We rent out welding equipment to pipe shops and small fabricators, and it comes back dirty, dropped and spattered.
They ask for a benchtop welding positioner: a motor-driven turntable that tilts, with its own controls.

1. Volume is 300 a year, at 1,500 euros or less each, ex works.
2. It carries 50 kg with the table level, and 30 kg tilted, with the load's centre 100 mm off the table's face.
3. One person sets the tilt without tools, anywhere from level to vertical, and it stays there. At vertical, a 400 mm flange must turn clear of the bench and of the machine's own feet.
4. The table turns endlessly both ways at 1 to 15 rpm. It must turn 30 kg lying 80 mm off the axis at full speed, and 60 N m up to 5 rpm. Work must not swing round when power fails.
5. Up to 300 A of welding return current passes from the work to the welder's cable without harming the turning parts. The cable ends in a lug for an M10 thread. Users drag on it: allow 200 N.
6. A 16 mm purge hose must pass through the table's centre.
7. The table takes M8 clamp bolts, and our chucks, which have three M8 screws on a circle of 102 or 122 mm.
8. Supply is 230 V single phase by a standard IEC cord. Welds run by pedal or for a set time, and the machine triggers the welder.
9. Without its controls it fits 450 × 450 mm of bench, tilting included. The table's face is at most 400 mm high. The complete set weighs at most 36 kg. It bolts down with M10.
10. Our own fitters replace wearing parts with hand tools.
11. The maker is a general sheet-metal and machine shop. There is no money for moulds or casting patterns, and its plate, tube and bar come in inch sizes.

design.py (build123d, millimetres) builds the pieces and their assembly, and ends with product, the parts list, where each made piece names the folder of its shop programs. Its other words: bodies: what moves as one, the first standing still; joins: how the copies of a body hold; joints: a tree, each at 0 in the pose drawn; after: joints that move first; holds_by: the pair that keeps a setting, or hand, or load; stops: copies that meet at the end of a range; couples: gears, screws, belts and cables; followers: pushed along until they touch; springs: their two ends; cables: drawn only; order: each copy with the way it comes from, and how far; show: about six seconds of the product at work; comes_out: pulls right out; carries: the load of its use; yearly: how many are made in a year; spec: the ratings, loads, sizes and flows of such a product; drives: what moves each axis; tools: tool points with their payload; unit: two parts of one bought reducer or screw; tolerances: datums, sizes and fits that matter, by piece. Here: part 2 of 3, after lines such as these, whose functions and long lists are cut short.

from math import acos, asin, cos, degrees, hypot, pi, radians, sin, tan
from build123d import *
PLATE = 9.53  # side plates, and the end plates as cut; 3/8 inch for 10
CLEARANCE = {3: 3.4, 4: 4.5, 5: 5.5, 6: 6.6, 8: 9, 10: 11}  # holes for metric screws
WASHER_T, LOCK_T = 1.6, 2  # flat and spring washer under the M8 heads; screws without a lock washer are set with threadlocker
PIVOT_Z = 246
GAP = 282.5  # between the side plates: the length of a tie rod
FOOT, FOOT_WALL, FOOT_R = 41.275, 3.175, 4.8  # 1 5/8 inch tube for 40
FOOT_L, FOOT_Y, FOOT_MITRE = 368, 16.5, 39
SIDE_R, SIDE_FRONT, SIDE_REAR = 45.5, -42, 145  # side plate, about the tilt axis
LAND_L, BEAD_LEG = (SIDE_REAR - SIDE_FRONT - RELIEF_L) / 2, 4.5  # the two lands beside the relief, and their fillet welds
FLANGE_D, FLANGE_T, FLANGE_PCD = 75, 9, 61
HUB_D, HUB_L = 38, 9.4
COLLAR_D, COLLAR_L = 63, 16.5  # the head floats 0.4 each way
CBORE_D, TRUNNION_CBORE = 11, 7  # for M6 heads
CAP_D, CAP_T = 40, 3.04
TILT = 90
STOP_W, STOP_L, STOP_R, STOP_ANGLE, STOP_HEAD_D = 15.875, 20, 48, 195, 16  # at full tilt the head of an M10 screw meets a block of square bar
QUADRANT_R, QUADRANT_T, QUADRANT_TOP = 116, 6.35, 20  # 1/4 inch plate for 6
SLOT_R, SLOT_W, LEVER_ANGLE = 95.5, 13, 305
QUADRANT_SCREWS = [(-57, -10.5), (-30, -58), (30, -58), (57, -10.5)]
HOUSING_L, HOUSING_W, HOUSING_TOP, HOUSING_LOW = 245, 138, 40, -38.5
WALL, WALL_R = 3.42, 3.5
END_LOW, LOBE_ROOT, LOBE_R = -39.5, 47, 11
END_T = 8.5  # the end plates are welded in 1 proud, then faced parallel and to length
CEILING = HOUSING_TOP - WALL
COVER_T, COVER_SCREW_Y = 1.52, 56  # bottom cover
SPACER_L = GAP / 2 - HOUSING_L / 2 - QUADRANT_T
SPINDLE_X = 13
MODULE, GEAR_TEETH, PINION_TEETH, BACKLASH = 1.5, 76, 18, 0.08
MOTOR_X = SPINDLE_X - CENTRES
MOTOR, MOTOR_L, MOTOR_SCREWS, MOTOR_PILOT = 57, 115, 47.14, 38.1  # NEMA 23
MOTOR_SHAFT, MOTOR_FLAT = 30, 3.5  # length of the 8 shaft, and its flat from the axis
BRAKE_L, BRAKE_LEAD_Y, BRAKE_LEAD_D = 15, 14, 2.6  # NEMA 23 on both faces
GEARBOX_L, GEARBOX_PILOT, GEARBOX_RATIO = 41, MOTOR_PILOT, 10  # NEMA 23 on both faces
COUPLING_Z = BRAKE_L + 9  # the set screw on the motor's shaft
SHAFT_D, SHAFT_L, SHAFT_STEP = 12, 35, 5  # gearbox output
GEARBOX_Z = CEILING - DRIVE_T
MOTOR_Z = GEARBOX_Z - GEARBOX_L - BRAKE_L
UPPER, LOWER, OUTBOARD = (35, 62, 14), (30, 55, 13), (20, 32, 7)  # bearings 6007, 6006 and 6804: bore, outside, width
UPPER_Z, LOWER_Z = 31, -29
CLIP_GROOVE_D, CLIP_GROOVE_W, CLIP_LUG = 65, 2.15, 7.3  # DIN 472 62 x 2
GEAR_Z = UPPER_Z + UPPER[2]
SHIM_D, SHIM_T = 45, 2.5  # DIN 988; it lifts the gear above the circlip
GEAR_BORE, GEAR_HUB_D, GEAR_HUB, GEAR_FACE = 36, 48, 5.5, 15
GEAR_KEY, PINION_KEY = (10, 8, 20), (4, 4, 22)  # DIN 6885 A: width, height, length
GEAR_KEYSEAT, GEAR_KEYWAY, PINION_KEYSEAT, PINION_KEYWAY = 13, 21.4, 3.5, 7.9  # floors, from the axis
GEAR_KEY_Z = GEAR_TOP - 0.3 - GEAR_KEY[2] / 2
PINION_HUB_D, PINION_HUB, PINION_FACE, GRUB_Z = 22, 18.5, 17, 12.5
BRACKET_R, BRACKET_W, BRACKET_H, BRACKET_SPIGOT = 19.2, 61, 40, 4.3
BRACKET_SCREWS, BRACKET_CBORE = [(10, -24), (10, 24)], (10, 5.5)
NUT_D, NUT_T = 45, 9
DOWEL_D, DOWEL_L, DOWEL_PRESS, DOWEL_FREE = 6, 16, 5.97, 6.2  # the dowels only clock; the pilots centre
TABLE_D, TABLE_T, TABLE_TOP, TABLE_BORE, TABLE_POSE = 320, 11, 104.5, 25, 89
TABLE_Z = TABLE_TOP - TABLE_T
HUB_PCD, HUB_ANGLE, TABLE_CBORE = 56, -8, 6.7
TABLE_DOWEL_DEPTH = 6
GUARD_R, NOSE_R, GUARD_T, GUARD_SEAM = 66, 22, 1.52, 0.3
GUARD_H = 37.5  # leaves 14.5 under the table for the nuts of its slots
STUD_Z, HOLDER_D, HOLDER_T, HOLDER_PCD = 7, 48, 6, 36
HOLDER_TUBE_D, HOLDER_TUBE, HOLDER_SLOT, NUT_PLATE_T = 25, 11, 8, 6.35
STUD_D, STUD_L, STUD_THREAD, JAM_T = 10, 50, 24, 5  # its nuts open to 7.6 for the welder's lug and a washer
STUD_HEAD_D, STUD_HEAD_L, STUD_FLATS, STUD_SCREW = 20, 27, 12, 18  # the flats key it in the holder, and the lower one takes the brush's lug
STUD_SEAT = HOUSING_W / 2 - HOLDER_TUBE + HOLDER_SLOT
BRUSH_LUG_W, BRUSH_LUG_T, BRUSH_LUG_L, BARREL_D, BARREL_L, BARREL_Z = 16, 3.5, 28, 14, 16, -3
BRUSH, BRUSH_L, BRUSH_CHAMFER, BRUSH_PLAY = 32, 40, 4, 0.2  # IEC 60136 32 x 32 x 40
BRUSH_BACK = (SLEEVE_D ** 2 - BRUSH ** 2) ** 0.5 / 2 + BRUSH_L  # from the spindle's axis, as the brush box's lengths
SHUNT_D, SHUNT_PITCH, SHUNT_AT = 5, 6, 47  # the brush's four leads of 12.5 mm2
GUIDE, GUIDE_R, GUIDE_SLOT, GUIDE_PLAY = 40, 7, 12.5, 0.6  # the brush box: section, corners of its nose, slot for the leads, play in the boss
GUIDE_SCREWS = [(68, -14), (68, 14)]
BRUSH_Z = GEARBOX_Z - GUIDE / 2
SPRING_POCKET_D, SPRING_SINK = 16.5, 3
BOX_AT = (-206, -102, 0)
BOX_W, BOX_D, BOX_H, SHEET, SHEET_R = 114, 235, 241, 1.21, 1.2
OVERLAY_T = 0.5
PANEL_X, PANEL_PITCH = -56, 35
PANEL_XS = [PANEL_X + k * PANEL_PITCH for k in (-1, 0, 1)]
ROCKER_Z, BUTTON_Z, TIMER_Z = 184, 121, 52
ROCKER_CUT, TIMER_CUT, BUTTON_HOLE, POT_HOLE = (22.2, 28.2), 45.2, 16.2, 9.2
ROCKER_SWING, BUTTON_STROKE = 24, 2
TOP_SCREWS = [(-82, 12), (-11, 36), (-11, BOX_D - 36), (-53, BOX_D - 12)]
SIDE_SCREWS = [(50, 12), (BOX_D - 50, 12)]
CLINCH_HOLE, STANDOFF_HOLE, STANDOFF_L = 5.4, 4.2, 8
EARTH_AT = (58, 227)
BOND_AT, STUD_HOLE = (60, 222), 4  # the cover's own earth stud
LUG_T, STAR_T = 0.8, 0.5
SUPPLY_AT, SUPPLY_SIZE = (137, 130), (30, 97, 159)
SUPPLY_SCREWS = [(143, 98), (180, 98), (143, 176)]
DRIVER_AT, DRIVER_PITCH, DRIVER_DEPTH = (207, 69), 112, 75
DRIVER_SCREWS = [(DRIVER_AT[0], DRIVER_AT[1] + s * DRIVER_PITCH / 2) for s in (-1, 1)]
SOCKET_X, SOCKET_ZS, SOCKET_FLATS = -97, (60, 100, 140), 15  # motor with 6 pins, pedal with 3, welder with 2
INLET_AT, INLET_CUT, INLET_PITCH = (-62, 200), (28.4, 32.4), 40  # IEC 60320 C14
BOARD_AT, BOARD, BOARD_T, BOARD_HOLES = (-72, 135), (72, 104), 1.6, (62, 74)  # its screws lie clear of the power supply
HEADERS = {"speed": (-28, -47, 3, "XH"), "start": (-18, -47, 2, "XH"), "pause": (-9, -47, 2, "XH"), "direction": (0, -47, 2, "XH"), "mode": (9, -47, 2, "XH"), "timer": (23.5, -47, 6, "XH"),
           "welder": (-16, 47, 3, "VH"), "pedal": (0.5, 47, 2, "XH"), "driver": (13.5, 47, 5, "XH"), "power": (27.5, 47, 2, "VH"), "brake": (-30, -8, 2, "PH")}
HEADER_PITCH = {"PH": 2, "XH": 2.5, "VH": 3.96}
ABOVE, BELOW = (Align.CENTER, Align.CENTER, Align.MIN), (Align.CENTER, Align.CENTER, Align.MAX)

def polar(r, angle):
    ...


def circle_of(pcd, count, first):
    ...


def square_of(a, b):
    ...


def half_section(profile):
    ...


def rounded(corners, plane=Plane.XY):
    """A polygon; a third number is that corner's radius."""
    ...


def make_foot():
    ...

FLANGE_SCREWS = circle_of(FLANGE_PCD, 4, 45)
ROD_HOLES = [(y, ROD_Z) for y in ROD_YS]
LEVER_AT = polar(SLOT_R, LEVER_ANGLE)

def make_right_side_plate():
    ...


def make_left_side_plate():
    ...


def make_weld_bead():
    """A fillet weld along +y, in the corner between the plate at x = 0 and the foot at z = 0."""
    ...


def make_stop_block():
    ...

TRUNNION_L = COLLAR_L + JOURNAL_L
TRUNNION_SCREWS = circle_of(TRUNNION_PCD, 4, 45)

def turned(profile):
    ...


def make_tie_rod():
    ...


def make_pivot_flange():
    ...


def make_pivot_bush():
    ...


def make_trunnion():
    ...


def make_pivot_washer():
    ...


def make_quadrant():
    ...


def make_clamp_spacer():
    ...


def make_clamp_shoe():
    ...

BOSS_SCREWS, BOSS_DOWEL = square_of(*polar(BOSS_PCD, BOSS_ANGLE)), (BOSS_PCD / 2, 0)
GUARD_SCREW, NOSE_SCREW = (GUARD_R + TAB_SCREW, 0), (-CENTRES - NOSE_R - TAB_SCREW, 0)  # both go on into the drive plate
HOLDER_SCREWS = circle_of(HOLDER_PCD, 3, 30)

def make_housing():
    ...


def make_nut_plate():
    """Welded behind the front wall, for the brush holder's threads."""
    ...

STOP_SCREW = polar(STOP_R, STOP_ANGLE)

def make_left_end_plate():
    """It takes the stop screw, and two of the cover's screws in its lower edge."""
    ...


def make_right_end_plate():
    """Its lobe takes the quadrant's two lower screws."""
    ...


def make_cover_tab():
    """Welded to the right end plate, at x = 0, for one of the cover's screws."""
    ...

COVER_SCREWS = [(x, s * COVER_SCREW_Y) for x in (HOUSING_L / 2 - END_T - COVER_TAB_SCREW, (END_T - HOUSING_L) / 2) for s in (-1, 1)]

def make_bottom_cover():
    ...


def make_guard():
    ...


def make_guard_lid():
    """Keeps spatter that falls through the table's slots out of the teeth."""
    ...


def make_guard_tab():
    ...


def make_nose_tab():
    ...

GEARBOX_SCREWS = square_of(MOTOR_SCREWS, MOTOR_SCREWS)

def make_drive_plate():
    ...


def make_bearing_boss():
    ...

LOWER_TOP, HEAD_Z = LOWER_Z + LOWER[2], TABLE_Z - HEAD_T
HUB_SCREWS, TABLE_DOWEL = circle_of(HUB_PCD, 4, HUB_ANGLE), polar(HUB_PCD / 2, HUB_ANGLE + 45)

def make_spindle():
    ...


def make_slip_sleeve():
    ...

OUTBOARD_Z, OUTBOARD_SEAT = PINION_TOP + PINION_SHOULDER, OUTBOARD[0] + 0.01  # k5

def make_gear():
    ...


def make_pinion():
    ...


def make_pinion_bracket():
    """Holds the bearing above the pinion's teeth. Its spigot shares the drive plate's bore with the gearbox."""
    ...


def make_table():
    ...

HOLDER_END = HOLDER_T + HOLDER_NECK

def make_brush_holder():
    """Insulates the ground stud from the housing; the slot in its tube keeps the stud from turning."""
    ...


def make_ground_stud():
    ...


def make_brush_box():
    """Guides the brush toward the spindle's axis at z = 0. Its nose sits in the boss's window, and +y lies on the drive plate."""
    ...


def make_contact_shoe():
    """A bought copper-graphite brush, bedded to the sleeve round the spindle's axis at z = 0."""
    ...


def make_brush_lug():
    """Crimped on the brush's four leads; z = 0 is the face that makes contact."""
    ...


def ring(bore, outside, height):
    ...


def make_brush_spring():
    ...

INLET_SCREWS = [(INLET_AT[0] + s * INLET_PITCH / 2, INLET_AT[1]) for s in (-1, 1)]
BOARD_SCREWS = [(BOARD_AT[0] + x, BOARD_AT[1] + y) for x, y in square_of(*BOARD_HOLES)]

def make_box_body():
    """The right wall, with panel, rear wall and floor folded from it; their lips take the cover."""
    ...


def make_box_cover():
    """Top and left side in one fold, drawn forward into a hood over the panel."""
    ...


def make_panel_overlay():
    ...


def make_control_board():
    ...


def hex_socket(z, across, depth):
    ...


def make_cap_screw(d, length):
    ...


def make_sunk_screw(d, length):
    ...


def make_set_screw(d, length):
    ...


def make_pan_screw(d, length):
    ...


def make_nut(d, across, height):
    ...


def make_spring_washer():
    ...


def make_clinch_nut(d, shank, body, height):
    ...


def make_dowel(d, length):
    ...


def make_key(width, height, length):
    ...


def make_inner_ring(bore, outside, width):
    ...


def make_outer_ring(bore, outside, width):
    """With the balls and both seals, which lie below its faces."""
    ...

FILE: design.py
def make_circlip():
    eyes = [polar((CLIP_GROOVE_D - CLIP_LUG) / 2 - 0.05, s * 20) for s in (-1, 1)]
    with BuildPart() as clip:
        with BuildSketch():
            Circle(CLIP_GROOVE_D / 2)
            Circle(55.5 / 2, mode=Mode.SUBTRACT)
            with Locations(*eyes):
                Circle(CLIP_LUG / 2)
            Rectangle(CLIP_GROOVE_D, 14, align=(Align.MIN, Align.CENTER), mode=Mode.SUBTRACT)
            with Locations(*eyes):
                Circle(1.25, mode=Mode.SUBTRACT)
        extrude(amount=2)
    return clip.part


def make_locknut():
    with BuildPart() as nut:
        revolve(half_section([(LOWER[0], 0), (38, 0), (NUT_D, -2), (NUT_D, -NUT_T, 0.5), (LOWER[0], -NUT_T)]), Axis.Z)
        with PolarLocations(NUT_D / 2, 4):
            Box(4, 5, NUT_T, align=BELOW, mode=Mode.SUBTRACT)
    return nut.part


LEVER_STUD = 40


def make_clamp_lever():
    """Adjustable lever; z = 0 is the face that clamps, and the arm points along +x."""
    with BuildPart() as lever:
        with BuildSketch(Plane.XZ):
            Polygon((2, 24), (12, 25.5), (81, 46.5), (83, 45), (95, 48), (100, 53), (95, 57), (8, 39), (2, 36), align=None)
        extrude(amount=9, both=True)
        with BuildSketch():
            add(rounded([(0, -8.5), (101, -5), (101, 5), (0, 8.5)]))
        extrude(amount=60, mode=Mode.INTERSECT)
        revolve(half_section([(0, 43), (13, 43, 0.8), (13, 38), (18, 38, 1), (23, 27), (23, 11, 1), (18.5, 11), (18.5, 0, 0.5), (10, 0), (10, -LEVER_STUD, 0.8), (0, -LEVER_STUD)]), Axis.Z)
        extrude(hex_socket(43, 5, 3), 3, mode=Mode.SUBTRACT)
    return lever.part


# ======== Bought: motor, brake and gearbox, with z = 0 on their mounting faces

LEAD_Z, LEAD_D = 7 - MOTOR_L, 4.4


def make_stepper_motor():
    with BuildPart() as motor:
        with BuildSketch():
            RectangleRounded(MOTOR, MOTOR, 4)
        extrude(amount=-MOTOR_L)
        with BuildSketch(Plane.XY.offset(-5)):
            with Locations(*square_of(MOTOR + 6, MOTOR + 6)):
                RectangleRounded(27, 27, 5.5)
        extrude(amount=-MOTOR_L, mode=Mode.SUBTRACT)
        chamfer([e for e in motor.edges().filter_by(Axis.Z) if e.length > MOTOR_L / 2 and max(abs(e.center().X), abs(e.center().Y)) > MOTOR / 2 - 0.1], 1)
        for z in (-20, 17 - MOTOR_L):  # seams between the end bells and the laminations
            with BuildSketch(Plane.XY.offset(z)):
                Rectangle(MOTOR + 2, MOTOR + 2)
                Rectangle(MOTOR - 0.6, MOTOR - 0.6, mode=Mode.SUBTRACT)
            extrude(amount=-0.4, mode=Mode.SUBTRACT)
        Cylinder((MOTOR_PILOT - 0.05) / 2, 1.6, align=ABOVE)
        revolve(half_section([(0, 2), (8.06, 2), (8.06, -12), (30.4, -12), (30.4, 12 - MOTOR_L), (8.06, 12 - MOTOR_L), (8.06, 3 - MOTOR_L), (0, 3 - MOTOR_L)]), Axis.Z, mode=Mode.SUBTRACT)
        with Locations(*GEARBOX_SCREWS):
            Hole(5.2 / 2, 5)
        with Locations(Pos(0, -MOTOR / 2, LEAD_Z) * Rot(90, 0, 0)):
            Box(15, 14, 0.8, align=ABOVE)  # the end bell's raised outlet
        with BuildSketch(Plane.XZ.offset(MOTOR / 2 - 1.5)):
            with Locations((0, LEAD_Z)):
                SlotOverall(10, 7, rotation=90)
        extrude(amount=3, mode=Mode.SUBTRACT)
    return motor.part


def make_motor_rotor():
    with BuildPart() as rotor:
        revolve(half_section([(0, MOTOR_SHAFT), (8, MOTOR_SHAFT, 0.5), (8, -12.05), (30, -12.05), (30, 12.05 - MOTOR_L), (8, 12.05 - MOTOR_L), (8, 4 - MOTOR_L), (0, 4 - MOTOR_L)]), Axis.Z)
        with Locations((MOTOR_FLAT, 0, 3)):
            Box(2, 8, MOTOR_SHAFT, align=(Align.MIN, Align.CENTER, Align.MIN), mode=Mode.SUBTRACT)
    return rotor.part


def make_brake():
    """Springs clamp its disc until the coil is fed. The motor's screws pass through it."""
    with BuildPart() as brake:
        with BuildSketch():
            RectangleRounded(MOTOR, MOTOR, 4)
        extrude(amount=BRAKE_L)
        with Locations((0, 0, BRAKE_L)):
            Cylinder((MOTOR_PILOT - 0.05) / 2, 1.6, align=ABOVE)
        revolve(half_section([(0, BRAKE_L + 2), (14.1, BRAKE_L + 2), (14.1, 6.05), (47, 6.05), (47, 3.95), (14.1, 3.95), (14.1, 2), (MOTOR_PILOT, 2), (MOTOR_PILOT, 0), (0, 0)]), Axis.Z, mode=Mode.SUBTRACT)
        with Locations(*GEARBOX_SCREWS):
            Hole(5.2 / 2)
    return brake.part


def make_brake_disc():
    """Its hub is driven by the flat on the motor's shaft."""
    with BuildPart() as disc:
        revolve(half_section([(0, BRAKE_L - 2), (14, BRAKE_L - 2), (14, 6), (46, 6), (46, 4), (14, 4), (14, 3.2), (0, 3.2)]), Axis.Z)
        with BuildSketch():
            Circle(8.02 / 2)
            with Locations((MOTOR_FLAT + 0.01, 0)):
                Rectangle(2, 8, align=(Align.MIN, Align.CENTER), mode=Mode.SUBTRACT)
        extrude(amount=BRAKE_L, mode=Mode.SUBTRACT)
    return disc.part


def make_gearbox():
    with BuildPart() as gearbox:
        for top, height in ((0, 13), (15 - GEARBOX_L, 15)):
            with BuildSketch(Plane.XY.offset(top)):
                RectangleRounded(MOTOR, MOTOR, 4)
            extrude(amount=-height)
        revolve(half_section([(0, 3), (GEARBOX_PILOT - 0.04, 3, 0.5), (GEARBOX_PILOT - 0.04, 0), (MOTOR - 1, 0), (MOTOR - 1, -GEARBOX_L), (0, -GEARBOX_L)]), Axis.Z)
        revolve(half_section([(0, 3), (15.06, 3), (15.06, -12), (42.4, -12), (42.4, -24), (22.06, -24), (22.06, 2 - GEARBOX_L), (MOTOR_PILOT, 2 - GEARBOX_L),
                              (MOTOR_PILOT, -GEARBOX_L), (0, -GEARBOX_L)]), Axis.Z, mode=Mode.SUBTRACT)
        with Locations(*[(x, y, z) for x, y in GEARBOX_SCREWS for z in (0, 11 - GEARBOX_L)]):
            Hole(5 / 2, 11)
        with Locations(Pos(0, MOTOR / 2, COUPLING_Z - BRAKE_L - GEARBOX_L) * Rot(-90, 0, 0)):
            Hole(3, MOTOR / 2)  # for the key to the input hub's set screw
    return gearbox.part


PINION_KEY_Z = 21


def make_gearbox_output():
    with BuildPart() as shaft:
        revolve(half_section([(0, SHAFT_L), (SHAFT_D - 0.02, SHAFT_L, 0.6), (SHAFT_D - 0.02, SHAFT_STEP), (15, SHAFT_STEP), (15, -12.05), (42, -12.05), (42, -23.95), (0, -23.95)]), Axis.Z)
        with Locations((PINION_KEYSEAT, 0, PINION_KEY_Z)):
            add(make_key(*PINION_KEY), mode=Mode.SUBTRACT)
    return shaft.part


def make_gearbox_input():
    with BuildPart() as hub:
        with Locations((0, 0, BRAKE_L + 2.2)):
            Cylinder(11, GEARBOX_L - 26.4, align=ABOVE)
        Cylinder(8 / 2, MOTOR_SHAFT, align=ABOVE, mode=Mode.SUBTRACT)
        with Locations(Pos(11, 0, COUPLING_Z) * Rot(0, 90, 0)):
            Hole(4 / 2, 11)
    return hub.part


# ======== Bought: panel parts, with z = 0 on the panel's face and +z outward

PANEL_T = OVERLAY_T + SHEET
ROCKER_TABS, ROCKER_BACK, ROCKER_PIVOT = square_of(11, 16), -30, -1
BUTTON_TABS, BUTTON_BACK = [(-3.5, 0), (3.5, 0)], -24
POT_TABS, POT_BACK = [(-5, -9), (0, -9), (5, -9)], -19
TIMER_TABS, TIMER_BACK = [(-13.5, 14), (-9, 5), (-4.5, 14), (4.5, 14), (9, 5), (13.5, 14)], -80  # terminals 7 and 2 supply, 6 and 8 time up, 1 and 4 gate
INLET_TABS, INLET_BACK = [(-8, -6), (8, -6), (0, 8)], -52  # live, neutral, earth
SOCKET_PINS, SOCKET_BACK = {6: [*circle_of(8, 5, 90), (0, 0)], 3: circle_of(7, 3, 90), 2: circle_of(7, 2, 90)}, -14


def catches(plane, half_width, z):
    """Two snap barbs that close behind the panel."""
    with BuildSketch(plane, mode=Mode.PRIVATE) as barbs:
        Polygon((half_width - 0.5, z - 4), (half_width, z - 4), (half_width + 0.6, z), (half_width - 0.5, z), align=None)
        mirror(about=Plane.YZ)
    return barbs.sketch


def make_rocker_switch():
    width, height = ROCKER_CUT[0] - 0.2, ROCKER_CUT[1] - 0.2
    with BuildPart() as switch:
        Box(26, 32, 2.5, align=ABOVE)
        chamfer(switch.edges().group_by(Axis.Z)[-1], 0.8)
        Box(width, height, 22, align=BELOW)
        extrude(catches(Plane.YZ, height / 2, -PANEL_T), 5, both=True)
        with Locations((0, 0, 2.5)):
            Box(19.4, 25.6, 11.5, align=BELOW, mode=Mode.SUBTRACT)
        with Locations((0, 0, ROCKER_PIVOT)):
            Cylinder(1.55, 21, rotation=(0, 90, 0), mode=Mode.SUBTRACT)
        with Locations(*[(x, y, ROCKER_BACK) for x, y in ROCKER_TABS]):
            Box(6.3, 0.8, 8, align=ABOVE)
    return switch.part


def make_rocker():
    """About its pivot, in mid travel."""
    with BuildPart() as rocker:
        with BuildSketch(Plane.YZ):
            with BuildLine():
                ThreePointArc((-10.5, 6.5), (0, 5.2), (10.5, 6.5))
                Polyline((10.5, 6.5), (12.2, 1), (12, -2), (-12, -2), (-12.2, 1), (-10.5, 6.5))
            make_face()
        extrude(amount=9.5, both=True)
        Cylinder(1.5, 20.8, rotation=(0, 90, 0))
    return rocker.part


def make_push_button():
    with BuildPart() as button:
        revolve(half_section([(0, 3), (17.2, 3), (17.2, 7), (19.5, 7, 0.5), (19.5, 0), (16, 0), (16, -12), (14, -12), (14, -19), (0, -19)]), Axis.Z)
        with Locations(*[(x, y, BUTTON_BACK) for x, y in BUTTON_TABS]):
            Box(0.6, 2.8, 5, align=ABOVE)
    return button.part


def make_button_cap():
    with BuildPart() as cap:
        with Locations((0, 0, 3 + BUTTON_STROKE)):
            Cylinder(17.1 / 2, 5.5, align=ABOVE)
        fillet(cap.edges().group_by(Axis.Z)[-1], 1)
    return cap.part


def make_potentiometer():
    with BuildPart() as pot:
        revolve(half_section([(0, -8), (6.06, -8), (6.06, 5), (9, 5), (9, -PANEL_T), (24, -PANEL_T), (24, -14, 0.5), (0, -14)]), Axis.Z)
        with Locations(*[(x, y, POT_BACK) for x, y in POT_TABS]):
            Box(2.5, 0.6, 5.5, align=ABOVE)
    return pot.part


def make_pot_shaft():
    return turned([(0, 14), (6, 14, 0.5), (6, -8), (0, -8)])


KNOB_SCREW_Z = 10


def make_knob():
    """Fluted, with a skirt and a pointer line toward +y."""
    with BuildPart() as knob:
        revolve(half_section([(0, 16), (12.5, 16), (12.5, 17), (18.5, 17, 0.8), (20, 5), (24, 2.5), (24, 0.8), (16, 0.8), (16, 5.5), (6.04, 5.5), (6.04, 14), (0, 14)]), Axis.Z)
        with Locations((0, 0, 6)), PolarLocations(13.2, 7, 90 + 180 / 7):
            Cylinder(4.6, 12, align=ABOVE, mode=Mode.SUBTRACT)
        with Locations((0, 8, 17)):
            Box(0.8, 4, 0.4, align=BELOW, mode=Mode.SUBTRACT)
        with Locations(Pos(0, -10, KNOB_SCREW_Z) * Rot(90, 0, 0)):
            Hole(4 / 2, 10)
    return knob.part


def make_knob_cap():
    return turned([(0, 17.2), (12.5, 17.2, 0.2), (12.5, 16), (0, 16)])


TIMER_FRAME, TIMER_FACE = 5, 11


def make_timer():
    side = TIMER_CUT - 0.2
    with BuildPart() as timer:
        with Locations((0, 0, TIMER_FRAME)):
            Box(48, 48, TIMER_FACE - TIMER_FRAME, align=ABOVE)
            Box(side, side, TIMER_FRAME + 66, align=BELOW)
        extrude(catches(Plane.YZ, side / 2, -PANEL_T), 6, both=True)
        with Locations((0, 0, -66)):
            Box(40, 40, 10, align=BELOW)
        with Locations(*[(x, y, TIMER_BACK) for x, y in TIMER_TABS]):
            Cylinder(2.5, 4, align=ABOVE)
        with Locations((0, 12, TIMER_FACE)):
            Box(45, 21, 0.8, align=BELOW, mode=Mode.SUBTRACT)
        with Locations((0, -11, TIMER_FACE)):
            Box(32, 20, 1.2, align=ABOVE)
        with Locations((0, -11, TIMER_FACE + 1.2)):  # five thumbwheels, each between its two keys
            with GridLocations(6, 1, 5, 1):
                Box(3, 4.5, 1, align=BELOW, mode=Mode.SUBTRACT)
            with GridLocations(6, 14, 5, 2):
                Box(3.5, 2.2, 1.5, align=ABOVE)
    return timer.part


def make_timer_display():
    with BuildPart() as display:
        with Locations((0, 12, TIMER_FACE)):
            Box(45, 21, 0.8, align=BELOW)
    return display.part


def make_timer_frame():
    with BuildPart() as frame:
        Box(62, 62, TIMER_FRAME, align=ABOVE)
        chamfer(frame.edges().group_by(Axis.Z)[-1], 1.2)
        Box(TIMER_CUT - 0.2, TIMER_CUT - 0.2, TIMER_FRAME, align=ABOVE, mode=Mode.SUBTRACT)
    return frame.part


def make_timer_cover():
    with BuildPart() as cover:
        with BuildSketch(Plane.XY.offset(TIMER_FRAME)):
            RectangleRounded(52, 52, 2)
        extrude(amount=12)
        fillet(cover.edges().group_by(Axis.Z)[-1], 1)
        with Locations((0, 0, TIMER_FRAME)):
            Box(48, 48, 10.5, align=ABOVE, mode=Mode.SUBTRACT)
        with Locations(*[(26, y, TIMER_FRAME + 8) for y in (-16, 16)]):
            Cylinder(1.5, 7, rotation=(90, 0, 0))  # hinge knuckles
    return cover.part


def make_mains_inlet():  # IEC 60320 C14
    with BuildPart() as inlet:
        with BuildSketch():
            RectangleRounded(INLET_PITCH + 9, 36, 6)
        extrude(amount=3)
        Box(INLET_CUT[0] - 0.4, INLET_CUT[1] - 0.4, 44, align=BELOW)
        with Locations(*[(s * INLET_PITCH / 2, 0) for s in (-1, 1)]):
            Hole(CLEARANCE[3] / 2)
        with BuildSketch(Plane.XY.offset(3)):
            Polygon((-12, -4), (12, -4), (12, 7.5), (7.5, 12.3), (-7.5, 12.3), (-12, 7.5), align=None)
            with Locations((-7, 2), (7, 2), (0, 6)):
                Rectangle(2, 4, mode=Mode.SUBTRACT)
        extrude(amount=-16, mode=Mode.SUBTRACT)
        with Locations((0, -10.5, 3)):
            Box(23, 8, 1, align=ABOVE)  # fuse drawer
        with Locations(*[(x, y, INLET_BACK) for x, y in INLET_TABS]):
            Box(6.3, 0.8, 8, align=ABOVE)
    return inlet.part


def make_socket(pins):  # GX16
    with BuildPart() as socket:
        revolve(half_section([(0, 1), (12.6, 1), (12.6, 7.5), (15, 7.5), (15, 2), (19, 2), (19, 0), (16, 0), (16, -8), (0, -8)]), Axis.Z)
        with Locations(*[(s * (SOCKET_FLATS / 2 + 1), 0) for s in (-1, 1)]):
            Box(2, 16, 8, align=BELOW, mode=Mode.SUBTRACT)
        with Locations(*[(x, y, SOCKET_BACK) for x, y in SOCKET_PINS[pins]]):
            Cylinder(1.2, 6, align=ABOVE)
        with Locations((0, 6, 1)):
            Box(1.6, 1.6, 6.5, align=ABOVE)  # key
    return socket.part


PLUG_L = 36


def make_motor_plug():  # GX16
    with BuildPart() as plug:
        revolve(half_section([(0, PLUG_L), (9, PLUG_L), (11, 27), (15, 22), (15, 13), (18.5, 13, 0.5), (18.5, 2.5), (15, 2.5), (15, 7.5), (12.5, 7.5), (12.5, 1.5), (0, 1.5)]), Axis.Z)
        with Locations((0, 6, 1)):
            Box(1.8, 1.8, 6.5, align=ABOVE, mode=Mode.SUBTRACT)
    return plug.part


# ======== Bought: units on the box's right wall, with x = 0 on that wall

SUPPLY_TERMINALS = {name: (-14, y, SUPPLY_SIZE[2] / 2) for name, y in zip(("L", "N", "PE", "0V a", "0V b", "24V a", "24V b"), (-36, -26.5, -17, -7.5, 2, 11.5, 21))}
DRIVER_TERMINALS = {name: (-DRIVER_DEPTH - 6, 0, z) for name, z in zip(("B-", "B+", "A-", "A+", "24V", "0V", "ALM", "ENA", "DIR", "PUL", "5V"), (-30, -25, -20, -15, -10, -5, 12, 17, 22, 27, 32))}
BESIDE = (Align.MAX, Align.CENTER, Align.CENTER)


def make_power_supply():
    thick, wide, tall = SUPPLY_SIZE
    with BuildPart() as supply:
        Box(thick, wide, tall, align=BESIDE)
        with Locations((-20, 0, tall / 2)):
            Box(20, wide - 4, 30, align=BESIDE, mode=Mode.SUBTRACT)
        with Locations(*[(x - 6, y, z - 7) for x, y, z in SUPPLY_TERMINALS.values()]):
            Cylinder(3.2, 5, rotation=(0, 90, 0))
        with BuildSketch(Plane.YZ.offset(-thick)):
            with Locations((0, -8)), GridLocations(11, 22, 8, 6):
                Rectangle(4, 16)
        extrude(amount=1, mode=Mode.SUBTRACT)
        with Locations(*[Pos(0, y - SUPPLY_AT[0], z - SUPPLY_AT[1]) * Rot(0, 90, 0) for y, z in SUPPLY_SCREWS]):
            Hole(3 / 2, 6)
    return supply.part


def make_stepper_driver():
    with BuildPart() as driver:
        Box(3, 34, DRIVER_PITCH + 6, align=BESIDE)
        Box(DRIVER_DEPTH, 34, 96, align=BESIDE)
        with BuildSketch(Plane.YZ.offset(-8)):
            with Locations((14, 0)), GridLocations(1, 8, 1, 11):
                Rectangle(6, 4)
        extrude(amount=-DRIVER_DEPTH, mode=Mode.SUBTRACT)  # cooling fins
        for z, length in ((-17.5, 31), (22, 26)):
            with Locations((-DRIVER_DEPTH, 0, z)):
                Box(6, 14, length, align=BESIDE)
        with BuildSketch(Plane.YZ):
            with GridLocations(1, DRIVER_PITCH + 4, 1, 2):
                SlotCenterToCenter(4, CLEARANCE[4], rotation=90)
        extrude(amount=-3, mode=Mode.SUBTRACT)
    return driver.part


def make_earth_lug():
    with BuildPart() as lug:
        with BuildSketch():
            Circle(4.5)
            Rectangle(14, 5, align=(Align.MIN, Align.CENTER))
        extrude(amount=LUG_T)
        with Locations((9, 0, 0)):
            Box(7, 5, 4, align=(Align.MIN, Align.CENTER, Align.MIN))
        Hole(4.3 / 2)
    return lug.part


# ======== Places

HEAD = Pos(0, 0, PIVOT_Z)
SPINDLE_AXIS, MOTOR_AXIS = HEAD * Pos(SPINDLE_X, 0, 0), HEAD * Pos(MOTOR_X, 0, 0)
TABLE_AXIS = SPINDLE_AXIS * Rot(0, 0, TABLE_POSE)
PINION_POSE = 180 / PINION_TEETH + (180 - TABLE_POSE) * GEAR_TEETH / PINION_TEETH  # a tooth in a gap
PINION_AXIS, ROTOR = MOTOR_AXIS * Rot(0, 0, PINION_POSE), MOTOR_AXIS * Pos(0, 0, MOTOR_Z) * Rot(0, 0, 90)
RIGHT, LEFT = HEAD * Plane.YZ.location, HEAD * Rot(0, 0, 180) * Plane.YZ.location  # z outward along the tilt axis
SIDES = (RIGHT, LEFT)
OUTER = GAP / 2 + PLATE
STUD_AXIS = SPINDLE_AXIS * Pos(0, 0, STUD_Z) * Rot(90, 0, 0)
BRUSH_AXIS = SPINDLE_AXIS * Pos(0, 0, BRUSH_Z) * Plane.YZ.location
BRUSH_LUG = STUD_AXIS * Pos(0, -STUD_FLATS / 2, STUD_SEAT - STUD_SCREW) * Rot(90, 0, 0)
BOX = Pos(*BOX_AT)
FLIP = Rot(180, 0, 0)


def up(z):
    return Pos(0, 0, z)


def on_panel(x, z):
    return BOX * Pos(x, -OVERLAY_T, z) * Rot(90, 0, 0)


def on_rear(x, z):
    return BOX * Pos(x, BOX_D, z) * Rot(90, 180, 0)


def on_wall(y, z):
    return BOX * Pos(0, y, z) * Rot(0, 90, 0)


ROCKERS = [on_panel(x, ROCKER_Z) for x in PANEL_XS]
ROCKER_POSES = (-1, 1, -1)
POT, *BUTTONS = [on_panel(x, BUTTON_Z) for x in PANEL_XS]
TIMER, INLET = on_panel(PANEL_X, TIMER_Z), on_rear(*INLET_AT)
SOCKETS = [on_rear(SOCKET_X, z) for z in SOCKET_ZS]
SUPPLY, DRIVER = BOX * Pos(-SHEET, *SUPPLY_AT), BOX * Pos(-SHEET, *DRIVER_AT)
EARTH = on_wall(*EARTH_AT) * FLIP * up(SHEET)
BOND = BOX * Pos(-BOX_W - SHEET, *BOND_AT) * Rot(0, 90, 0)
EARTH_LUG, BOND_LUG, COVER_LUG = EARTH * up(2) * Rot(0, 0, -90), EARTH * up(2 + LUG_T) * Rot(0, 0, 90), BOND * up(SHEET) * Rot(0, 0, 90)
BOARD_PLACE = BOX * Pos(*BOARD_AT, STANDOFF_L)
COVER_SEATS = [*[BOX * Pos(x, y, BOX_H) for x, y in TOP_SCREWS], *[BOX * Pos(-BOX_W, y, z) * Rot(0, -90, 0) for y, z in SIDE_SCREWS]]
FLANGE_SEATS = [side * Pos(x, y, OUTER + FLANGE_T) for side in SIDES for x, y in FLANGE_SCREWS]
ROD_SEATS = [side * Pos(s * y, z, OUTER) for side, s in zip(SIDES, (1, -1)) for y, z in ROD_HOLES]
QUADRANT_SEATS = [RIGHT * Pos(x, y, HOUSING_L / 2 + QUADRANT_T) for x, y in QUADRANT_SCREWS]
JOURNAL_ENDS = [side * up(HOUSING_L / 2 + TRUNNION_L) for side in SIDES]
CLAMP = RIGHT * Pos(*LEVER_AT)
OUTBOARD_PLACE = PINION_AXIS * up(GEARBOX_Z + SHAFT_STEP + OUTBOARD_Z)
BEADS = [Pos(s * (GAP + PLATE) / 2, y, FOOT) * Rot(0, 0, turn) * Pos(PLATE / 2, 0) for s in (1, -1) for y in (SIDE_FRONT + LAND_L / 2, SIDE_REAR - LAND_L / 2) for turn in (0, 180)]

if __name__ == "__main__":
    foot, tie_rod, flange, bush, trunnion, pivot_washer = make_foot(), make_tie_rod(), make_pivot_flange(), make_pivot_bush(), make_trunnion(), make_pivot_washer()
    flat_washer, spring_washer, dowel = ring(8.4, 16, WASHER_T), make_spring_washer(), make_dowel(DOWEL_D, DOWEL_L)
    weld_bead, cover_tab = make_weld_bead(), make_cover_tab()
    m5x30, m5x40, m5x45 = [make_cap_screw(5, length) for length in (30, 40, 45)]
    m8x20, m8x22, m8x30, m6x16, m6x20 = [make_cap_screw(*size) for size in ((8, 20), (8, 22), (8, 30), (6, 16), (6, 20))]
    m5x12, m5x16, m4x10, sunk_m5 = make_cap_screw(5, 12), make_cap_screw(5, 16), make_cap_screw(4, 10), make_sunk_screw(5, 16)

    pan_m4x6, pan_m4x8, pan_m3x5, pan_m3x6 = [make_pan_screw(*size) for size in ((4, 6), (4, 8), (3, 5), (3, 6))]
    earth_lug, toothed_washer = make_earth_lug(), ring(4.3, 8, STAR_T)
    clinch_m4, clinch_m3, standoff = make_clinch_nut(4, CLINCH_HOLE, 7.9, 2), make_clinch_nut(3, STANDOFF_HOLE, 6.3, 1.5), ring(3, STANDOFF_HOLE, STANDOFF_L)
    set_screw, nut_m4, panel_nut = make_set_screw(4, 5), make_nut(4, 7, 3.2), make_nut(16, 19, 3)
    switch, rocker, button, button_cap = make_rocker_switch(), make_rocker(), make_push_button(), make_button_cap()
    assembly = Compound(children=[
        *[Pos(s * (GAP + PLATE) / 2, FOOT_Y, FOOT / 2) * foot for s in (1, -1)],  # Foot
        RIGHT * up(GAP / 2) * make_right_side_plate(),  # Right side plate-1
        RIGHT * up(-OUTER) * make_left_side_plate(),  # Left side plate-1
        *[place * weld_bead for place in BEADS],  # Weld bead
        *[RIGHT * Pos(y, z, -GAP / 2) * tie_rod for y, z in ROD_HOLES],  # Tie rod
        *[side * up(OUTER) * flange for side in SIDES],  # Pivot flange
        *[side * up(OUTER - HUB_L) * bush for side in SIDES],  # Pivot bush
        *[seat * flat_washer for seat in FLANGE_SEATS + ROD_SEATS + QUADRANT_SEATS],  # Flat washer
        *[seat * up(WASHER_T) * spring_washer for seat in FLANGE_SEATS + ROD_SEATS + QUADRANT_SEATS],  # Spring washer
        *[end * up(CAP_T) * spring_washer for end in JOURNAL_ENDS],  # Spring washer
        *[seat * up(WASHER_T + LOCK_T) * m8x22 for seat in FLANGE_SEATS],  # Flange screw
        *[seat * up(WASHER_T + LOCK_T) * m8x30 for seat in ROD_SEATS],  # Rod screw
        RIGHT * Rot(0, 0, STOP_ANGLE + TILT) * Pos(STOP_R, (STOP_HEAD_D + STOP_W) / 2, (STOP_W - GAP) / 2) * make_stop_block(),  # Stop block-1
        RIGHT * Pos(*STOP_SCREW, -HOUSING_L / 2) * FLIP * make_cap_screw(10, 12),  # Stop screw-1
        CLAMP * up(OUTER) * Rot(0, 0, -90) * make_clamp_lever(),  # Clamp lever-1
        CLAMP * up(GAP / 2 - SPACER_L) * make_clamp_spacer(),  # Clamp spacer-1
        CLAMP * up(HOUSING_L / 2) * Rot(0, 0, LEVER_ANGLE + 90) * make_clamp_shoe(),  # Clamp shoe-1
        HEAD * make_housing(),  # Housing-1
        RIGHT * up(HOUSING_L / 2 - END_T) * make_right_end_plate(),  # Right end plate-1
        RIGHT * up(-HOUSING_L / 2) * make_left_end_plate(),  # Left end plate-1
        *[HEAD * Pos(HOUSING_L / 2 - END_T, s * COVER_SCREW_Y, END_LOW) * cover_tab for s in (-1, 1)],  # Cover tab
        HEAD * up(END_LOW - COVER_T) * make_bottom_cover(),  # Bottom cover-1
        *[HEAD * Pos(x, y, END_LOW - COVER_T) * FLIP * m4x10 for x, y in COVER_SCREWS],  # Bottom screw
        *[side * up(HOUSING_L / 2) * trunnion for side in SIDES],  # Trunnion
        *[side * Pos(x, y, HOUSING_L / 2 + COLLAR_L - TRUNNION_CBORE) * m6x20 for side in SIDES for x, y in TRUNNION_SCREWS],  # Trunnion screw
        *[end * pivot_washer for end in JOURNAL_ENDS],  # Pivot washer
        *[end * up(CAP_T + LOCK_T) * m8x20 for end in JOURNAL_ENDS],  # Pivot screw
        RIGHT * up(HOUSING_L / 2) * make_quadrant(),  # Quadrant-1
        *[seat * up(WASHER_T + LOCK_T) * m8x20 for seat in QUADRANT_SEATS],  # Quadrant screw
        SPINDLE_AXIS * up(HOUSING_TOP) * make_guard(),  # Guard-1
        SPINDLE_AXIS * up(HOUSING_TOP + GUARD_H) * make_guard_lid(),  # Guard lid-1
        SPINDLE_AXIS * up(HOUSING_TOP) * make_guard_tab(),  # Guard tab-1
        MOTOR_AXIS * up(HOUSING_TOP) * Rot(0, 0, 180) * make_nose_tab(),  # Nose tab-1
        SPINDLE_AXIS * Pos(*GUARD_SCREW, HOUSING_TOP + GUARD_T) * m5x12,  # Guard screw-1
        SPINDLE_AXIS * Pos(*NOSE_SCREW, HOUSING_TOP + GUARD_T) * m6x16,  # Nose screw-1
        SPINDLE_AXIS * up(GEARBOX_Z) * make_drive_plate(),  # Drive plate-1
        SPINDLE_AXIS * make_bearing_boss(),  # Bearing boss-1
        *[SPINDLE_AXIS * Pos(x, y, GEARBOX_Z) * FLIP * m6x20 for x, y in BOSS_SCREWS],  # Boss screw
        SPINDLE_AXIS * Pos(*BOSS_DOWEL, HOUSING_TOP - DOWEL_L / 2) * dowel,  # Dowel-1
        SPINDLE_AXIS * up(UPPER_Z) * make_outer_ring(*UPPER),  # Upper outer ring-1
        SPINDLE_AXIS * up(UPPER_Z) * make_inner_ring(*UPPER),  # Upper inner ring-1
        SPINDLE_AXIS * up(LOWER_Z) * make_outer_ring(*LOWER),  # Lower outer ring-1
        SPINDLE_AXIS * up(LOWER_Z) * make_inner_ring(*LOWER),  # Lower inner ring-1
        SPINDLE_AXIS * up(GEAR_Z) * make_circlip(),  # Circlip-1
        TABLE_AXIS * make_spindle(),  # Spindle-1
        TABLE_AXIS * up(LOWER_TOP) * make_slip_sleeve(),  # Slip sleeve-1
        TABLE_AXIS * up(LOWER_Z) * make_locknut(),  # Locknut-1
        TABLE_AXIS * up(GEAR_Z) * ring(GEAR_BORE + 0.1, SHIM_D, SHIM_T),  # Shim ring-1
        TABLE_AXIS * up(GEAR_Z + SHIM_T) * make_gear(),  # Gear-1
        TABLE_AXIS * Pos(GEAR_KEYSEAT, 0, GEAR_KEY_Z) * make_key(*GEAR_KEY),  # Gear key-1
        TABLE_AXIS * up(TABLE_Z) * make_table(),  # Table-1
        *[TABLE_AXIS * Pos(x, y, TABLE_TOP - TABLE_CBORE) * m6x16 for x, y in HUB_SCREWS],  # Table screw
        TABLE_AXIS * Pos(*TABLE_DOWEL, TABLE_Z + TABLE_DOWEL_DEPTH - 1.5 - DOWEL_L) * dowel,  # Dowel-2
        MOTOR_AXIS * up(GEARBOX_Z) * make_gearbox(),  # Gearbox-1
        *[MOTOR_AXIS * Pos(x, y, CEILING - 0.2) * sunk_m5 for x, y in GEARBOX_SCREWS],  # Gearbox screw
        PINION_AXIS * up(GEARBOX_Z) * make_gearbox_output(),  # Gearbox output-1
        PINION_AXIS * Pos(PINION_KEYSEAT, 0, GEARBOX_Z + PINION_KEY_Z) * make_key(*PINION_KEY),  # Pinion key-1
        PINION_AXIS * up(GEARBOX_Z + SHAFT_STEP) * make_pinion(),  # Pinion-1
        PINION_AXIS * Pos(0, -SHAFT_D / 2 - 5, GEARBOX_Z + SHAFT_STEP + GRUB_Z) * Rot(90, 0, 0) * set_screw,  # Set screw-1
        OUTBOARD_PLACE * make_inner_ring(*OUTBOARD),  # Pinion inner ring-1
        OUTBOARD_PLACE * make_outer_ring(*OUTBOARD),  # Pinion outer ring-1
        MOTOR_AXIS * up(CEILING) * make_pinion_bracket(),  # Pinion bracket-1
        *[MOTOR_AXIS * Pos(x, y, CEILING + BRACKET_H - BRACKET_CBORE[1]) * m5x40 for x, y in BRACKET_SCREWS],  # Bracket screw
        ROTOR * make_gearbox_input(),  # Gearbox input-1
        ROTOR * Pos(MOTOR_FLAT + 5, 0, COUPLING_Z) * Rot(0, 90, 0) * set_screw,  # Set screw-2
        MOTOR_AXIS * up(MOTOR_Z) * make_brake(),  # Brake-1
        ROTOR * make_brake_disc(),  # Brake disc-1
        MOTOR_AXIS * up(MOTOR_Z) * make_stepper_motor(),  # Stepper motor-1
        ROTOR * make_motor_rotor(),  # Motor rotor-1
        *[MOTOR_AXIS * Pos(x, y, MOTOR_Z - 5) * FLIP * m5x30 for x, y in GEARBOX_SCREWS],  # Motor screw
        STUD_AXIS * up(HOUSING_W / 2) * make_brush_holder(),  # Brush holder-1
        STUD_AXIS * up(HOUSING_W / 2 - WALL - NUT_PLATE_T) * make_nut_plate(),  # Nut plate-1
        *[STUD_AXIS * Pos(x, y, HOUSING_W / 2 + HOLDER_T) * m5x16 for x, y in HOLDER_SCREWS],  # Holder screw
        STUD_AXIS * up(STUD_SEAT) * make_ground_stud(),  # Ground stud-1
        STUD_AXIS * up(HOUSING_W / 2 + HOLDER_END) * make_nut(10, 16, JAM_T),  # Ground jam nut-1
        STUD_AXIS * up(HOUSING_W / 2 + HOLDER_END + JAM_T) * Rot(0, 0, 30) * make_nut(10, 16, 8.4),  # Ground nut-1
        BRUSH_LUG * make_brush_lug(),  # Brush lug-1
        BRUSH_LUG * up(BRUSH_LUG_T) * spring_washer,  # Spring washer-19
        BRUSH_LUG * up(BRUSH_LUG_T + LOCK_T) * make_cap_screw(8, 16),  # Lug screw-1
        BRUSH_AXIS * make_brush_box(),  # Brush box-1
        *[SPINDLE_AXIS * Pos(x, y, GEARBOX_Z - GUIDE) * FLIP * m5x45 for x, y in GUIDE_SCREWS],  # Brush box screw
        BRUSH_AXIS * make_contact_shoe(),  # Contact shoe-1
        BRUSH_AXIS * up(BRUSH_BACK - SPRING_SINK) * make_brush_spring(),  # Brush spring-1
        BOX * make_box_body(),  # Box body-1
        BOX * make_box_cover(),  # Box cover-1
        BOX * Rot(90, 0, 0) * make_panel_overlay(),  # Panel overlay-1
        *[seat * FLIP * up(SHEET) * clinch_m4 for seat in COVER_SEATS],  # Clinch nut M4
        *[seat * up(SHEET) * pan_m4x6 for seat in COVER_SEATS],  # Cover screw
        EARTH * clinch_m4,  # Clinch nut M4-7
        *[place * earth_lug for place in (EARTH_LUG, BOND_LUG, COVER_LUG)],  # Earth lug
        *[place * up(LUG_T) * toothed_washer for place in (BOND_LUG, COVER_LUG)],  # Toothed washer
        BOND_LUG * up(LUG_T + STAR_T) * make_pan_screw(4, 12),  # Earth screw-1
        BOND * turned([(0, 8), (STUD_HOLE, 8, 0.45), (STUD_HOLE, 0), (0, 0)]),  # Earth stud-1
        COVER_LUG * up(LUG_T + STAR_T) * nut_m4,  # Earth nut-1
        *[place * switch for place in ROCKERS],  # Rocker switch
        *[place * up(ROCKER_PIVOT) * Rot(pose * ROCKER_SWING / 2, 0, 0) * rocker for place, pose in zip(ROCKERS, ROCKER_POSES)],  # Rocker
        *[place * button for place in BUTTONS],  # Push button
        *[place * button_cap for place in BUTTONS],  # Button cap
        *[place * FLIP * up(PANEL_T) * panel_nut for place in BUTTONS],  # Panel nut
        POT * make_potentiometer(),  # Potentiometer-1
        POT * make_pot_shaft(),  # Pot shaft-1
        POT * make_nut(9, 12, 2),  # Pot nut-1
        POT * make_knob(),  # Knob-1
        POT * make_knob_cap(),  # Knob cap-1
        POT * Pos(0, -3 - 5, KNOB_SCREW_Z) * Rot(90, 0, 0) * set_screw,  # Set screw-3
        TIMER * make_timer(),  # Timer-1
        TIMER * make_timer_display(),  # Timer display-1
        TIMER * make_timer_frame(),  # Timer frame-1
        TIMER * make_timer_cover(),  # Timer cover-1
        INLET * make_mains_inlet(),  # Mains inlet-1
        *[on_rear(x, z) * FLIP * up(SHEET) * clinch_m3 for x, z in INLET_SCREWS],  # Clinch nut M3
        *[on_rear(x, z) * up(3) * pan_m3x6 for x, z in INLET_SCREWS],  # Inlet screw
        SOCKETS[0] * make_socket(6),  # Motor socket-1
        SOCKETS[1] * make_socket(3),  # Pedal socket-1
        SOCKETS[2] * make_socket(2),  # Signal socket-1
        *[place * FLIP * up(SHEET) * panel_nut for place in SOCKETS],  # Panel nut
        SOCKETS[0] * make_motor_plug(),  # Motor plug-1
        SUPPLY * make_power_supply(),  # Power supply-1
        *[on_wall(y, z) * pan_m3x5 for y, z in SUPPLY_SCREWS],  # Supply screw
        DRIVER * make_stepper_driver(),  # Stepper driver-1
        *[on_wall(y, z) * FLIP * up(SHEET + 3) * pan_m4x8 for y, z in DRIVER_SCREWS],  # Driver screw
        *[on_wall(y, z) * nut_m4 for y, z in DRIVER_SCREWS],  # Driver nut
        *[BOX * Pos(x, y) * standoff for x, y in BOARD_SCREWS],  # Standoff
        BOARD_PLACE * make_control_board(),  # Control board-1
        *[BOX * Pos(x, y, STANDOFF_L + BOARD_T) * pan_m3x6 for x, y in BOARD_SCREWS],  # Board screw
    ])


# ======== The product

YELLOW, BLACK, OFF_WHITE = "#dba618 paint", "blackened steel", "#dcdcd4 paint"
S235, C45, DC01, ALUMINIUM, PHENOLIC = "mild steel S235", "steel C45", "steel DC01", "aluminium 6061-T6", "phenolic laminate"
X, Y, Z = (1, 0, 0), (0, 1, 0), (0, 0, 1)
BACK_X, BACK_Y, DOWN = (-1, 0, 0), (0, -1, 0), (0, 0, -1)


def point(place, *local):
    return [round(v, 3) for v in (place * Pos(*local)).position] if local else [round(v, 3) for v in place.position]


def copies(name, first, last=None):
    """copies("Foot", 2) names both feet; copies("Flat washer", 5, 8) a run of four."""
    return [f"{name}-{k}" for k in (range(first, last + 1) if last else range(1, first + 1))]


def one(*names):
    return [f"{name}-1" for name in names]


def made(name, material, finish, **more):
    return {name: {"folder": name.lower().replace(" ", "_"), "material": material, "finish": finish, **more}}


def bought(name, sold_as, finish, material=None, grams=None, *threads):
    more = {"material": material, "grams": grams, "threads": list(threads)}
    return {name: {"bought": sold_as, "finish": finish, **{key: value for key, value in more.items() if value}}}


def thread(male, d, pitch, start, end, x=0, y=0):
    return {"male": male, "d": d, "pitch": pitch, "from": [x, y, start], "to": [x, y, end]}


def put(names, way=None, travel=40):
    return {"put": [names] if isinstance(names, str) else names, **({"from": way, "travel": travel} if way else {})}


def screwed(washers, screws, way):
    """Flat washers, spring washers and their screws, in turn."""
    return [put(copies("Flat washer", *washers), way), put(copies("Spring washer", *washers), way), put(screws, way)]


def side_frame(name, k, plate, way):
    inward = [-v for v in way]
    return [{"group": f"{name} pivot", "steps": [put(f"Pivot flange-{k}"), put(f"Pivot bush-{k}", inward)]},
            {"group": f"{name} frame", "steps": [put(f"Foot-{k}"), put(plate, Z), put(copies("Weld bead", 4 * k - 3, 4 * k), Z, 8), *([put("Stop block-1", inward)] if name == "left" else []),
                                                 put(f"@{name} pivot", way), *screwed((4 * k - 3, 4 * k), copies("Flange screw", 4 * k - 3, 4 * k), way)]}]


MOTOR_NAME = "stepper motor 57BYGH2115A, 3 N m, 4.2 A"
GEARBOX_NAME = "planetary gearbox 57, 10:1, 15 N m, 30 N m at most, 700 N radial"
BRAKE_NAME = "power-off brake NEMA 23, 15 thick, 1.5 N m, 24 V 9 W"
UPPER_NAME, LOWER_NAME = "ball bearing 6007-2RS 35x62x14", "ball bearing 6006-2RS 30x55x13"
OUTBOARD_NAME = "ball bearing 6804-2RS 20x32x7"
ROCKER_NAME, BUTTON_NAME = "rocker switch KCD4, two poles, 250 V 16 A", "push button switch 16 mm, momentary, 250 V 3 A"
POT_NAME, KNOB_NAME, TIMER_NAME = "potentiometer RV24, 4.7 k, 0.5 W", "knob MF-A02 with brass insert, for a 6 mm shaft", "digital timer DH48S 24 V 2 W with socket, frame and cover"

PIECES = {
    **made("Foot", S235, YELLOW), **made("Right side plate", S235, YELLOW), **made("Left side plate", S235, YELLOW), **made("Tie rod", S235, BLACK),
    **made("Pivot flange", C45, BLACK), **made("Pivot bush", "phosphor bronze", "bronze"), **made("Trunnion", C45, BLACK), **made("Pivot washer", S235, "zinc steel"),
    **made("Quadrant", S235, BLACK), **made("Clamp spacer", C45, BLACK), **made("Clamp shoe", C45, BLACK), **made("Stop block", S235, YELLOW),
    **made("Housing", S235, YELLOW), **made("Right end plate", S235, YELLOW), **made("Left end plate", S235, YELLOW), **made("Bottom cover", DC01, YELLOW), **made("Nut plate", S235, YELLOW),
    **made("Guard", DC01, YELLOW), **made("Guard lid", DC01, YELLOW), **made("Guard tab", DC01, YELLOW), **made("Nose tab", DC01, YELLOW),
    **made("Drive plate", S235, BLACK), **made("Bearing boss", C45, BLACK), **made("Spindle", C45, "steel"), **made("Slip sleeve", "brass C360", "brass"),
    **made("Gear", C45, "steel"), **made("Pinion", C45, "steel"), **made("Table", S235, BLACK),
    **made("Pinion bracket", ALUMINIUM, "aluminium"), **made("Cover tab", S235, YELLOW),
    **made("Brush holder", PHENOLIC, "black plastic"), **made("Brush box", PHENOLIC, "black plastic"), **made("Brush spring", "stainless steel 304", "stainless steel"),
    **made("Ground stud", "brass C360", "brass", threads=[thread(True, 10, 1.5, STUD_L, STUD_L - STUD_THREAD)]),
    **made("Box body", DC01, OFF_WHITE), **made("Box cover", DC01, OFF_WHITE), **made("Panel overlay", "PC", "black plastic"), **made("Control board", "FR4", "green plastic"),
    **bought("Flat washer", "ISO7089 M8", "zinc steel"), **bought("Spring washer", "spring lock washer DIN 7980 M8", BLACK, "spring steel", 1),
    **bought("Flange screw", "ISO4762 M8x22", BLACK), **bought("Rod screw", "ISO4762 M8x30", BLACK), **bought("Pivot screw", "ISO4762 M8x20", BLACK),
    **bought("Quadrant screw", "ISO4762 M8x20", BLACK), **bought("Trunnion screw", "ISO4762 M6x20", BLACK), **bought("Boss screw", "ISO4762 M6x20", BLACK),
    **bought("Table screw", "ISO4762 M6x16", BLACK), **bought("Guard screw", "ISO4762 M5x12", BLACK), **bought("Nose screw", "ISO4762 M6x16", BLACK),
    **bought("Motor screw", "ISO4762 M5x30", BLACK), **bought("Bracket screw", "ISO4762 M5x40", BLACK), **bought("Brush box screw", "ISO4762 M5x45", BLACK),
    **bought("Stop screw", "ISO4762 M10x12", BLACK), **bought("Lug screw", "ISO4762 M8x16", "zinc steel"),
    **bought("Weld bead", "MIG filler wire ER70S-6, laid as a fillet", YELLOW, S235),
    **bought("Contact shoe", "copper-graphite brush J164, 32x32x40, 300 A, with four sleeved leads", "copper", "copper-graphite", 200),
    **bought("Brush lug", "tube cable lug 50 mm2, M8", "zinc steel", "copper", 20),
    **bought("Holder screw", "ISO4762 M5x16", BLACK), **bought("Bottom screw", "ISO4762 M4x10", BLACK), **bought("Gearbox screw", "ISO10642 M5x16", BLACK),
    **bought("Set screw", "ISO4026 M4x5", BLACK), **bought("Dowel", "ISO2338 6x16", "steel"),
    **bought("Ground nut", "ISO4032 M10", "zinc steel"), **bought("Ground jam nut", "ISO4035 M10", "zinc steel"),
    **bought("Gear key", "parallel key DIN 6885 A 10x8x20", "steel", C45), **bought("Pinion key", "parallel key DIN 6885 A 4x4x22", "steel", C45),
    **bought("Shim ring", "support ring DIN 988 SS 36x45x2.5", "steel", "spring steel", 11),
    **bought("Upper outer ring", UPPER_NAME, "steel", "bearing steel 100Cr6", 105), **bought("Upper inner ring", UPPER_NAME, "steel", "bearing steel 100Cr6", 50),
    **bought("Lower outer ring", LOWER_NAME, "steel", "bearing steel 100Cr6", 78), **bought("Lower inner ring", LOWER_NAME, "steel", "bearing steel 100Cr6", 38),
    **bought("Pinion outer ring", OUTBOARD_NAME, "steel", "bearing steel 100Cr6", 12), **bought("Pinion inner ring", OUTBOARD_NAME, "steel", "bearing steel 100Cr6", 6),
    "Circlip": {"bought": "internal circlip DIN 472 62x2", "finish": BLACK, "material": "spring steel", "grams": 11, "flexible": True},
    **bought("Locknut", "self-locking bearing locknut KMK 6, M30x1.5", "steel", C45, 50, thread(False, 30, 1.5, 0, -NUT_T)),
    **bought("Clamp lever", "adjustable clamp lever 95 mm, M10x40 stud", "black paint", "zinc", 165, thread(True, 10, 1.5, 0, -LEVER_STUD)),
    **bought("Stepper motor", MOTOR_NAME, "black paint", "steel", 1150), **bought("Motor rotor", MOTOR_NAME, "steel", "steel", 480),
    **bought("Brake", BRAKE_NAME, "zinc steel", "steel", 270), **bought("Brake disc", BRAKE_NAME, "steel", "steel", 25),
    **bought("Gearbox", GEARBOX_NAME, "dark grey paint", "steel", 480,
             *[thread(False, 5, 0.8, a, b, x, y) for x, y in GEARBOX_SCREWS for a, b in ((0, -11), (-GEARBOX_L, 11 - GEARBOX_L))]),
    **bought("Gearbox output", GEARBOX_NAME, "steel", "steel", 170), **bought("Gearbox input", GEARBOX_NAME, "steel", "steel", 40, {"male": False, "d": 4, "pitch": 0.7, "from": [11, 0, COUPLING_Z], "to": [4, 0, COUPLING_Z]}),
    **bought("Clinch nut M4", "CLINCH M4", "zinc steel"), **bought("Clinch nut M3", "CLINCH M3", "zinc steel"), **bought("Standoff", "STANDOFF M3x8", "zinc steel"),
    **bought("Cover screw", "ISO7045 M4x6", "zinc steel"), **bought("Earth screw", "ISO7045 M4x12", "zinc steel"), **bought("Driver screw", "ISO7045 M4x8", "zinc steel"),
    **bought("Driver nut", "ISO4032 M4", "zinc steel"), **bought("Inlet screw", "ISO7045 M3x6", "zinc steel"), **bought("Supply screw", "ISO7045 M3x5", "zinc steel"),
    **bought("Board screw", "ISO7045 M3x6", "zinc steel"), **bought("Earth lug", "ring terminal M4, 0.5 to 1.5 mm2", "zinc steel", "copper", 1),
    **bought("Earth stud", "STUD M4x8", "zinc steel"), **bought("Earth nut", "ISO4032 M4", "zinc steel"),
    **bought("Toothed washer", "toothed lock washer DIN 6798 A 4.3", "zinc steel", "spring steel", 0.2),
    **bought("Rocker switch", ROCKER_NAME, "black plastic", "PA6", 13), **bought("Rocker", ROCKER_NAME, "#d8261c plastic", "PC", 2),
    **bought("Push button", BUTTON_NAME, "black plastic", "PA6", 6, thread(True, 16, 1, 0, -12)), **bought("Button cap", BUTTON_NAME, "#1fd04f plastic", "PC", 1),
    **bought("Panel nut", "panel nut M16x1", "zinc steel", "brass", 2.5, thread(False, 16, 1, 0, 3)),
    **bought("Potentiometer", POT_NAME, "zinc steel", "steel", 20, thread(True, 9, 0.75, 5, -PANEL_T)), **bought("Pot shaft", POT_NAME, "brass", "brass", 5),
    **bought("Pot nut", "panel nut M9x0.75", "zinc steel", "brass", 1, thread(False, 9, 0.75, 0, 2)),
    **bought("Knob", KNOB_NAME, "black plastic", "bakelite", 6, {"male": False, "d": 4, "pitch": 0.7, "from": [0, -8.5, KNOB_SCREW_Z], "to": [0, -3, KNOB_SCREW_Z]}), **bought("Knob cap", KNOB_NAME, "aluminium", "aluminium", 0.4),
    **bought("Timer", TIMER_NAME, "#d9d4bd plastic", "ABS", 160), **bought("Timer display", TIMER_NAME, "#39424e plastic", "PC", 1),
    **bought("Timer frame", TIMER_NAME, "black plastic", "ABS", 8), **bought("Timer cover", TIMER_NAME, "clear", "PC", 9),
    **bought("Mains inlet", "mains inlet IEC C14 with 3.15 A fuse and EMI filter, 250 V", "black plastic", "PA6", 60),
    **bought("Motor socket", "panel socket GX16, 6 pins, 5 A", "chrome", "zinc", 9, thread(True, 16, 1, 0, -8), thread(True, 15, 1, 7.5, 2)),
    **bought("Pedal socket", "panel socket GX16, 3 pins, 5 A", "chrome", "zinc", 8, thread(True, 16, 1, 0, -8)),
    **bought("Signal socket", "panel socket GX16, 2 pins, 5 A", "chrome", "zinc", 8, thread(True, 16, 1, 0, -8)),
    **bought("Motor plug", "cable plug GX16, 6 pins, 5 A, with cord grip", "chrome", "zinc", 16, thread(False, 15, 1, 2.5, 7.5)),
    **bought("Power supply", "enclosed power supply 230 V to 24 V 6.5 A 150 W", "aluminium", "aluminium", 480,
             *[{"male": False, "d": 3, "pitch": 0.5, "from": [0, y - SUPPLY_AT[0], z - SUPPLY_AT[1]], "to": [-6, y - SUPPLY_AT[0], z - SUPPLY_AT[1]]} for y, z in SUPPLY_SCREWS]),
    **bought("Stepper driver", "microstep driver DM542 with alarm output, 20 to 50 V, 4.2 A", "black paint", "aluminium", 230),
}


def wire(d, colour, *stations):
    return {"d": d, "finish": f"{colour} plastic", "through": [["frame", at, way] for at, way in stations]}


def in_box(x, y, z, way):
    return point(BOX, x, y, z), way


def header_pin(name, k):
    x, y, pins, series = HEADERS[name]
    return BOARD_AT[0] + x + (k - (pins - 1) / 2) * HEADER_PITCH[series], BOARD_AT[1] + y


def to_header(name, k):
    """The last, upright run of a wire into pin k of a header on the control board."""
    return [in_box(*header_pin(name, k), z, DOWN) for z in (42, STANDOFF_L + BOARD_T)]


def panel_wires(name, colours, place, tabs, back, over):
    """From a panel part, over the timer at that height, down to its header."""
    return [wire(1.4, colour, (point(place, x, y, back), Y), *([in_box(header_pin(name, k)[0], 84, over, (0, 0.5, -1))] if over else []), *to_header(name, k))
            for k, (colour, (x, y)) in enumerate(zip(colours, tabs))]


def from_supply(name):
    """Up from a terminal of the power supply and over its edge."""
    x, y, z = SUPPLY_TERMINALS[name]
    return [(point(SUPPLY, x, y, z), Z), (point(SUPPLY, x - 13, y, z + 13), BACK_X), (point(SUPPLY, x - 26, y, z), DOWN)]


def driver_terminal(name, way=X):
    return point(DRIVER, *DRIVER_TERMINALS[name]), way


def shunt(along, high):
    """One of the brush's leads, from its side to the lug on the ground stud."""
    x, z = SHUNT_AT + along * SHUNT_PITCH / 2, high * SHUNT_PITCH / 2
    return {"d": SHUNT_D, "finish": "black rubber", "through": [["brush", point(BRUSH_AXIS, -BRUSH / 2, z, x), BACK_Y], ["brush", point(BRUSH_AXIS, -BRUSH / 2 - 10, z, x), BACK_Y],
                                                                ["head", point(BRUSH_LUG, BRUSH_LUG_L, along * SHUNT_D / 2, BARREL_Z - high * SHUNT_D / 2), BACK_X]]}


def by_motor(x, y, z, way):
    return ["head", point(MOTOR_AXIS, x, y, MOTOR_Z + z), way]
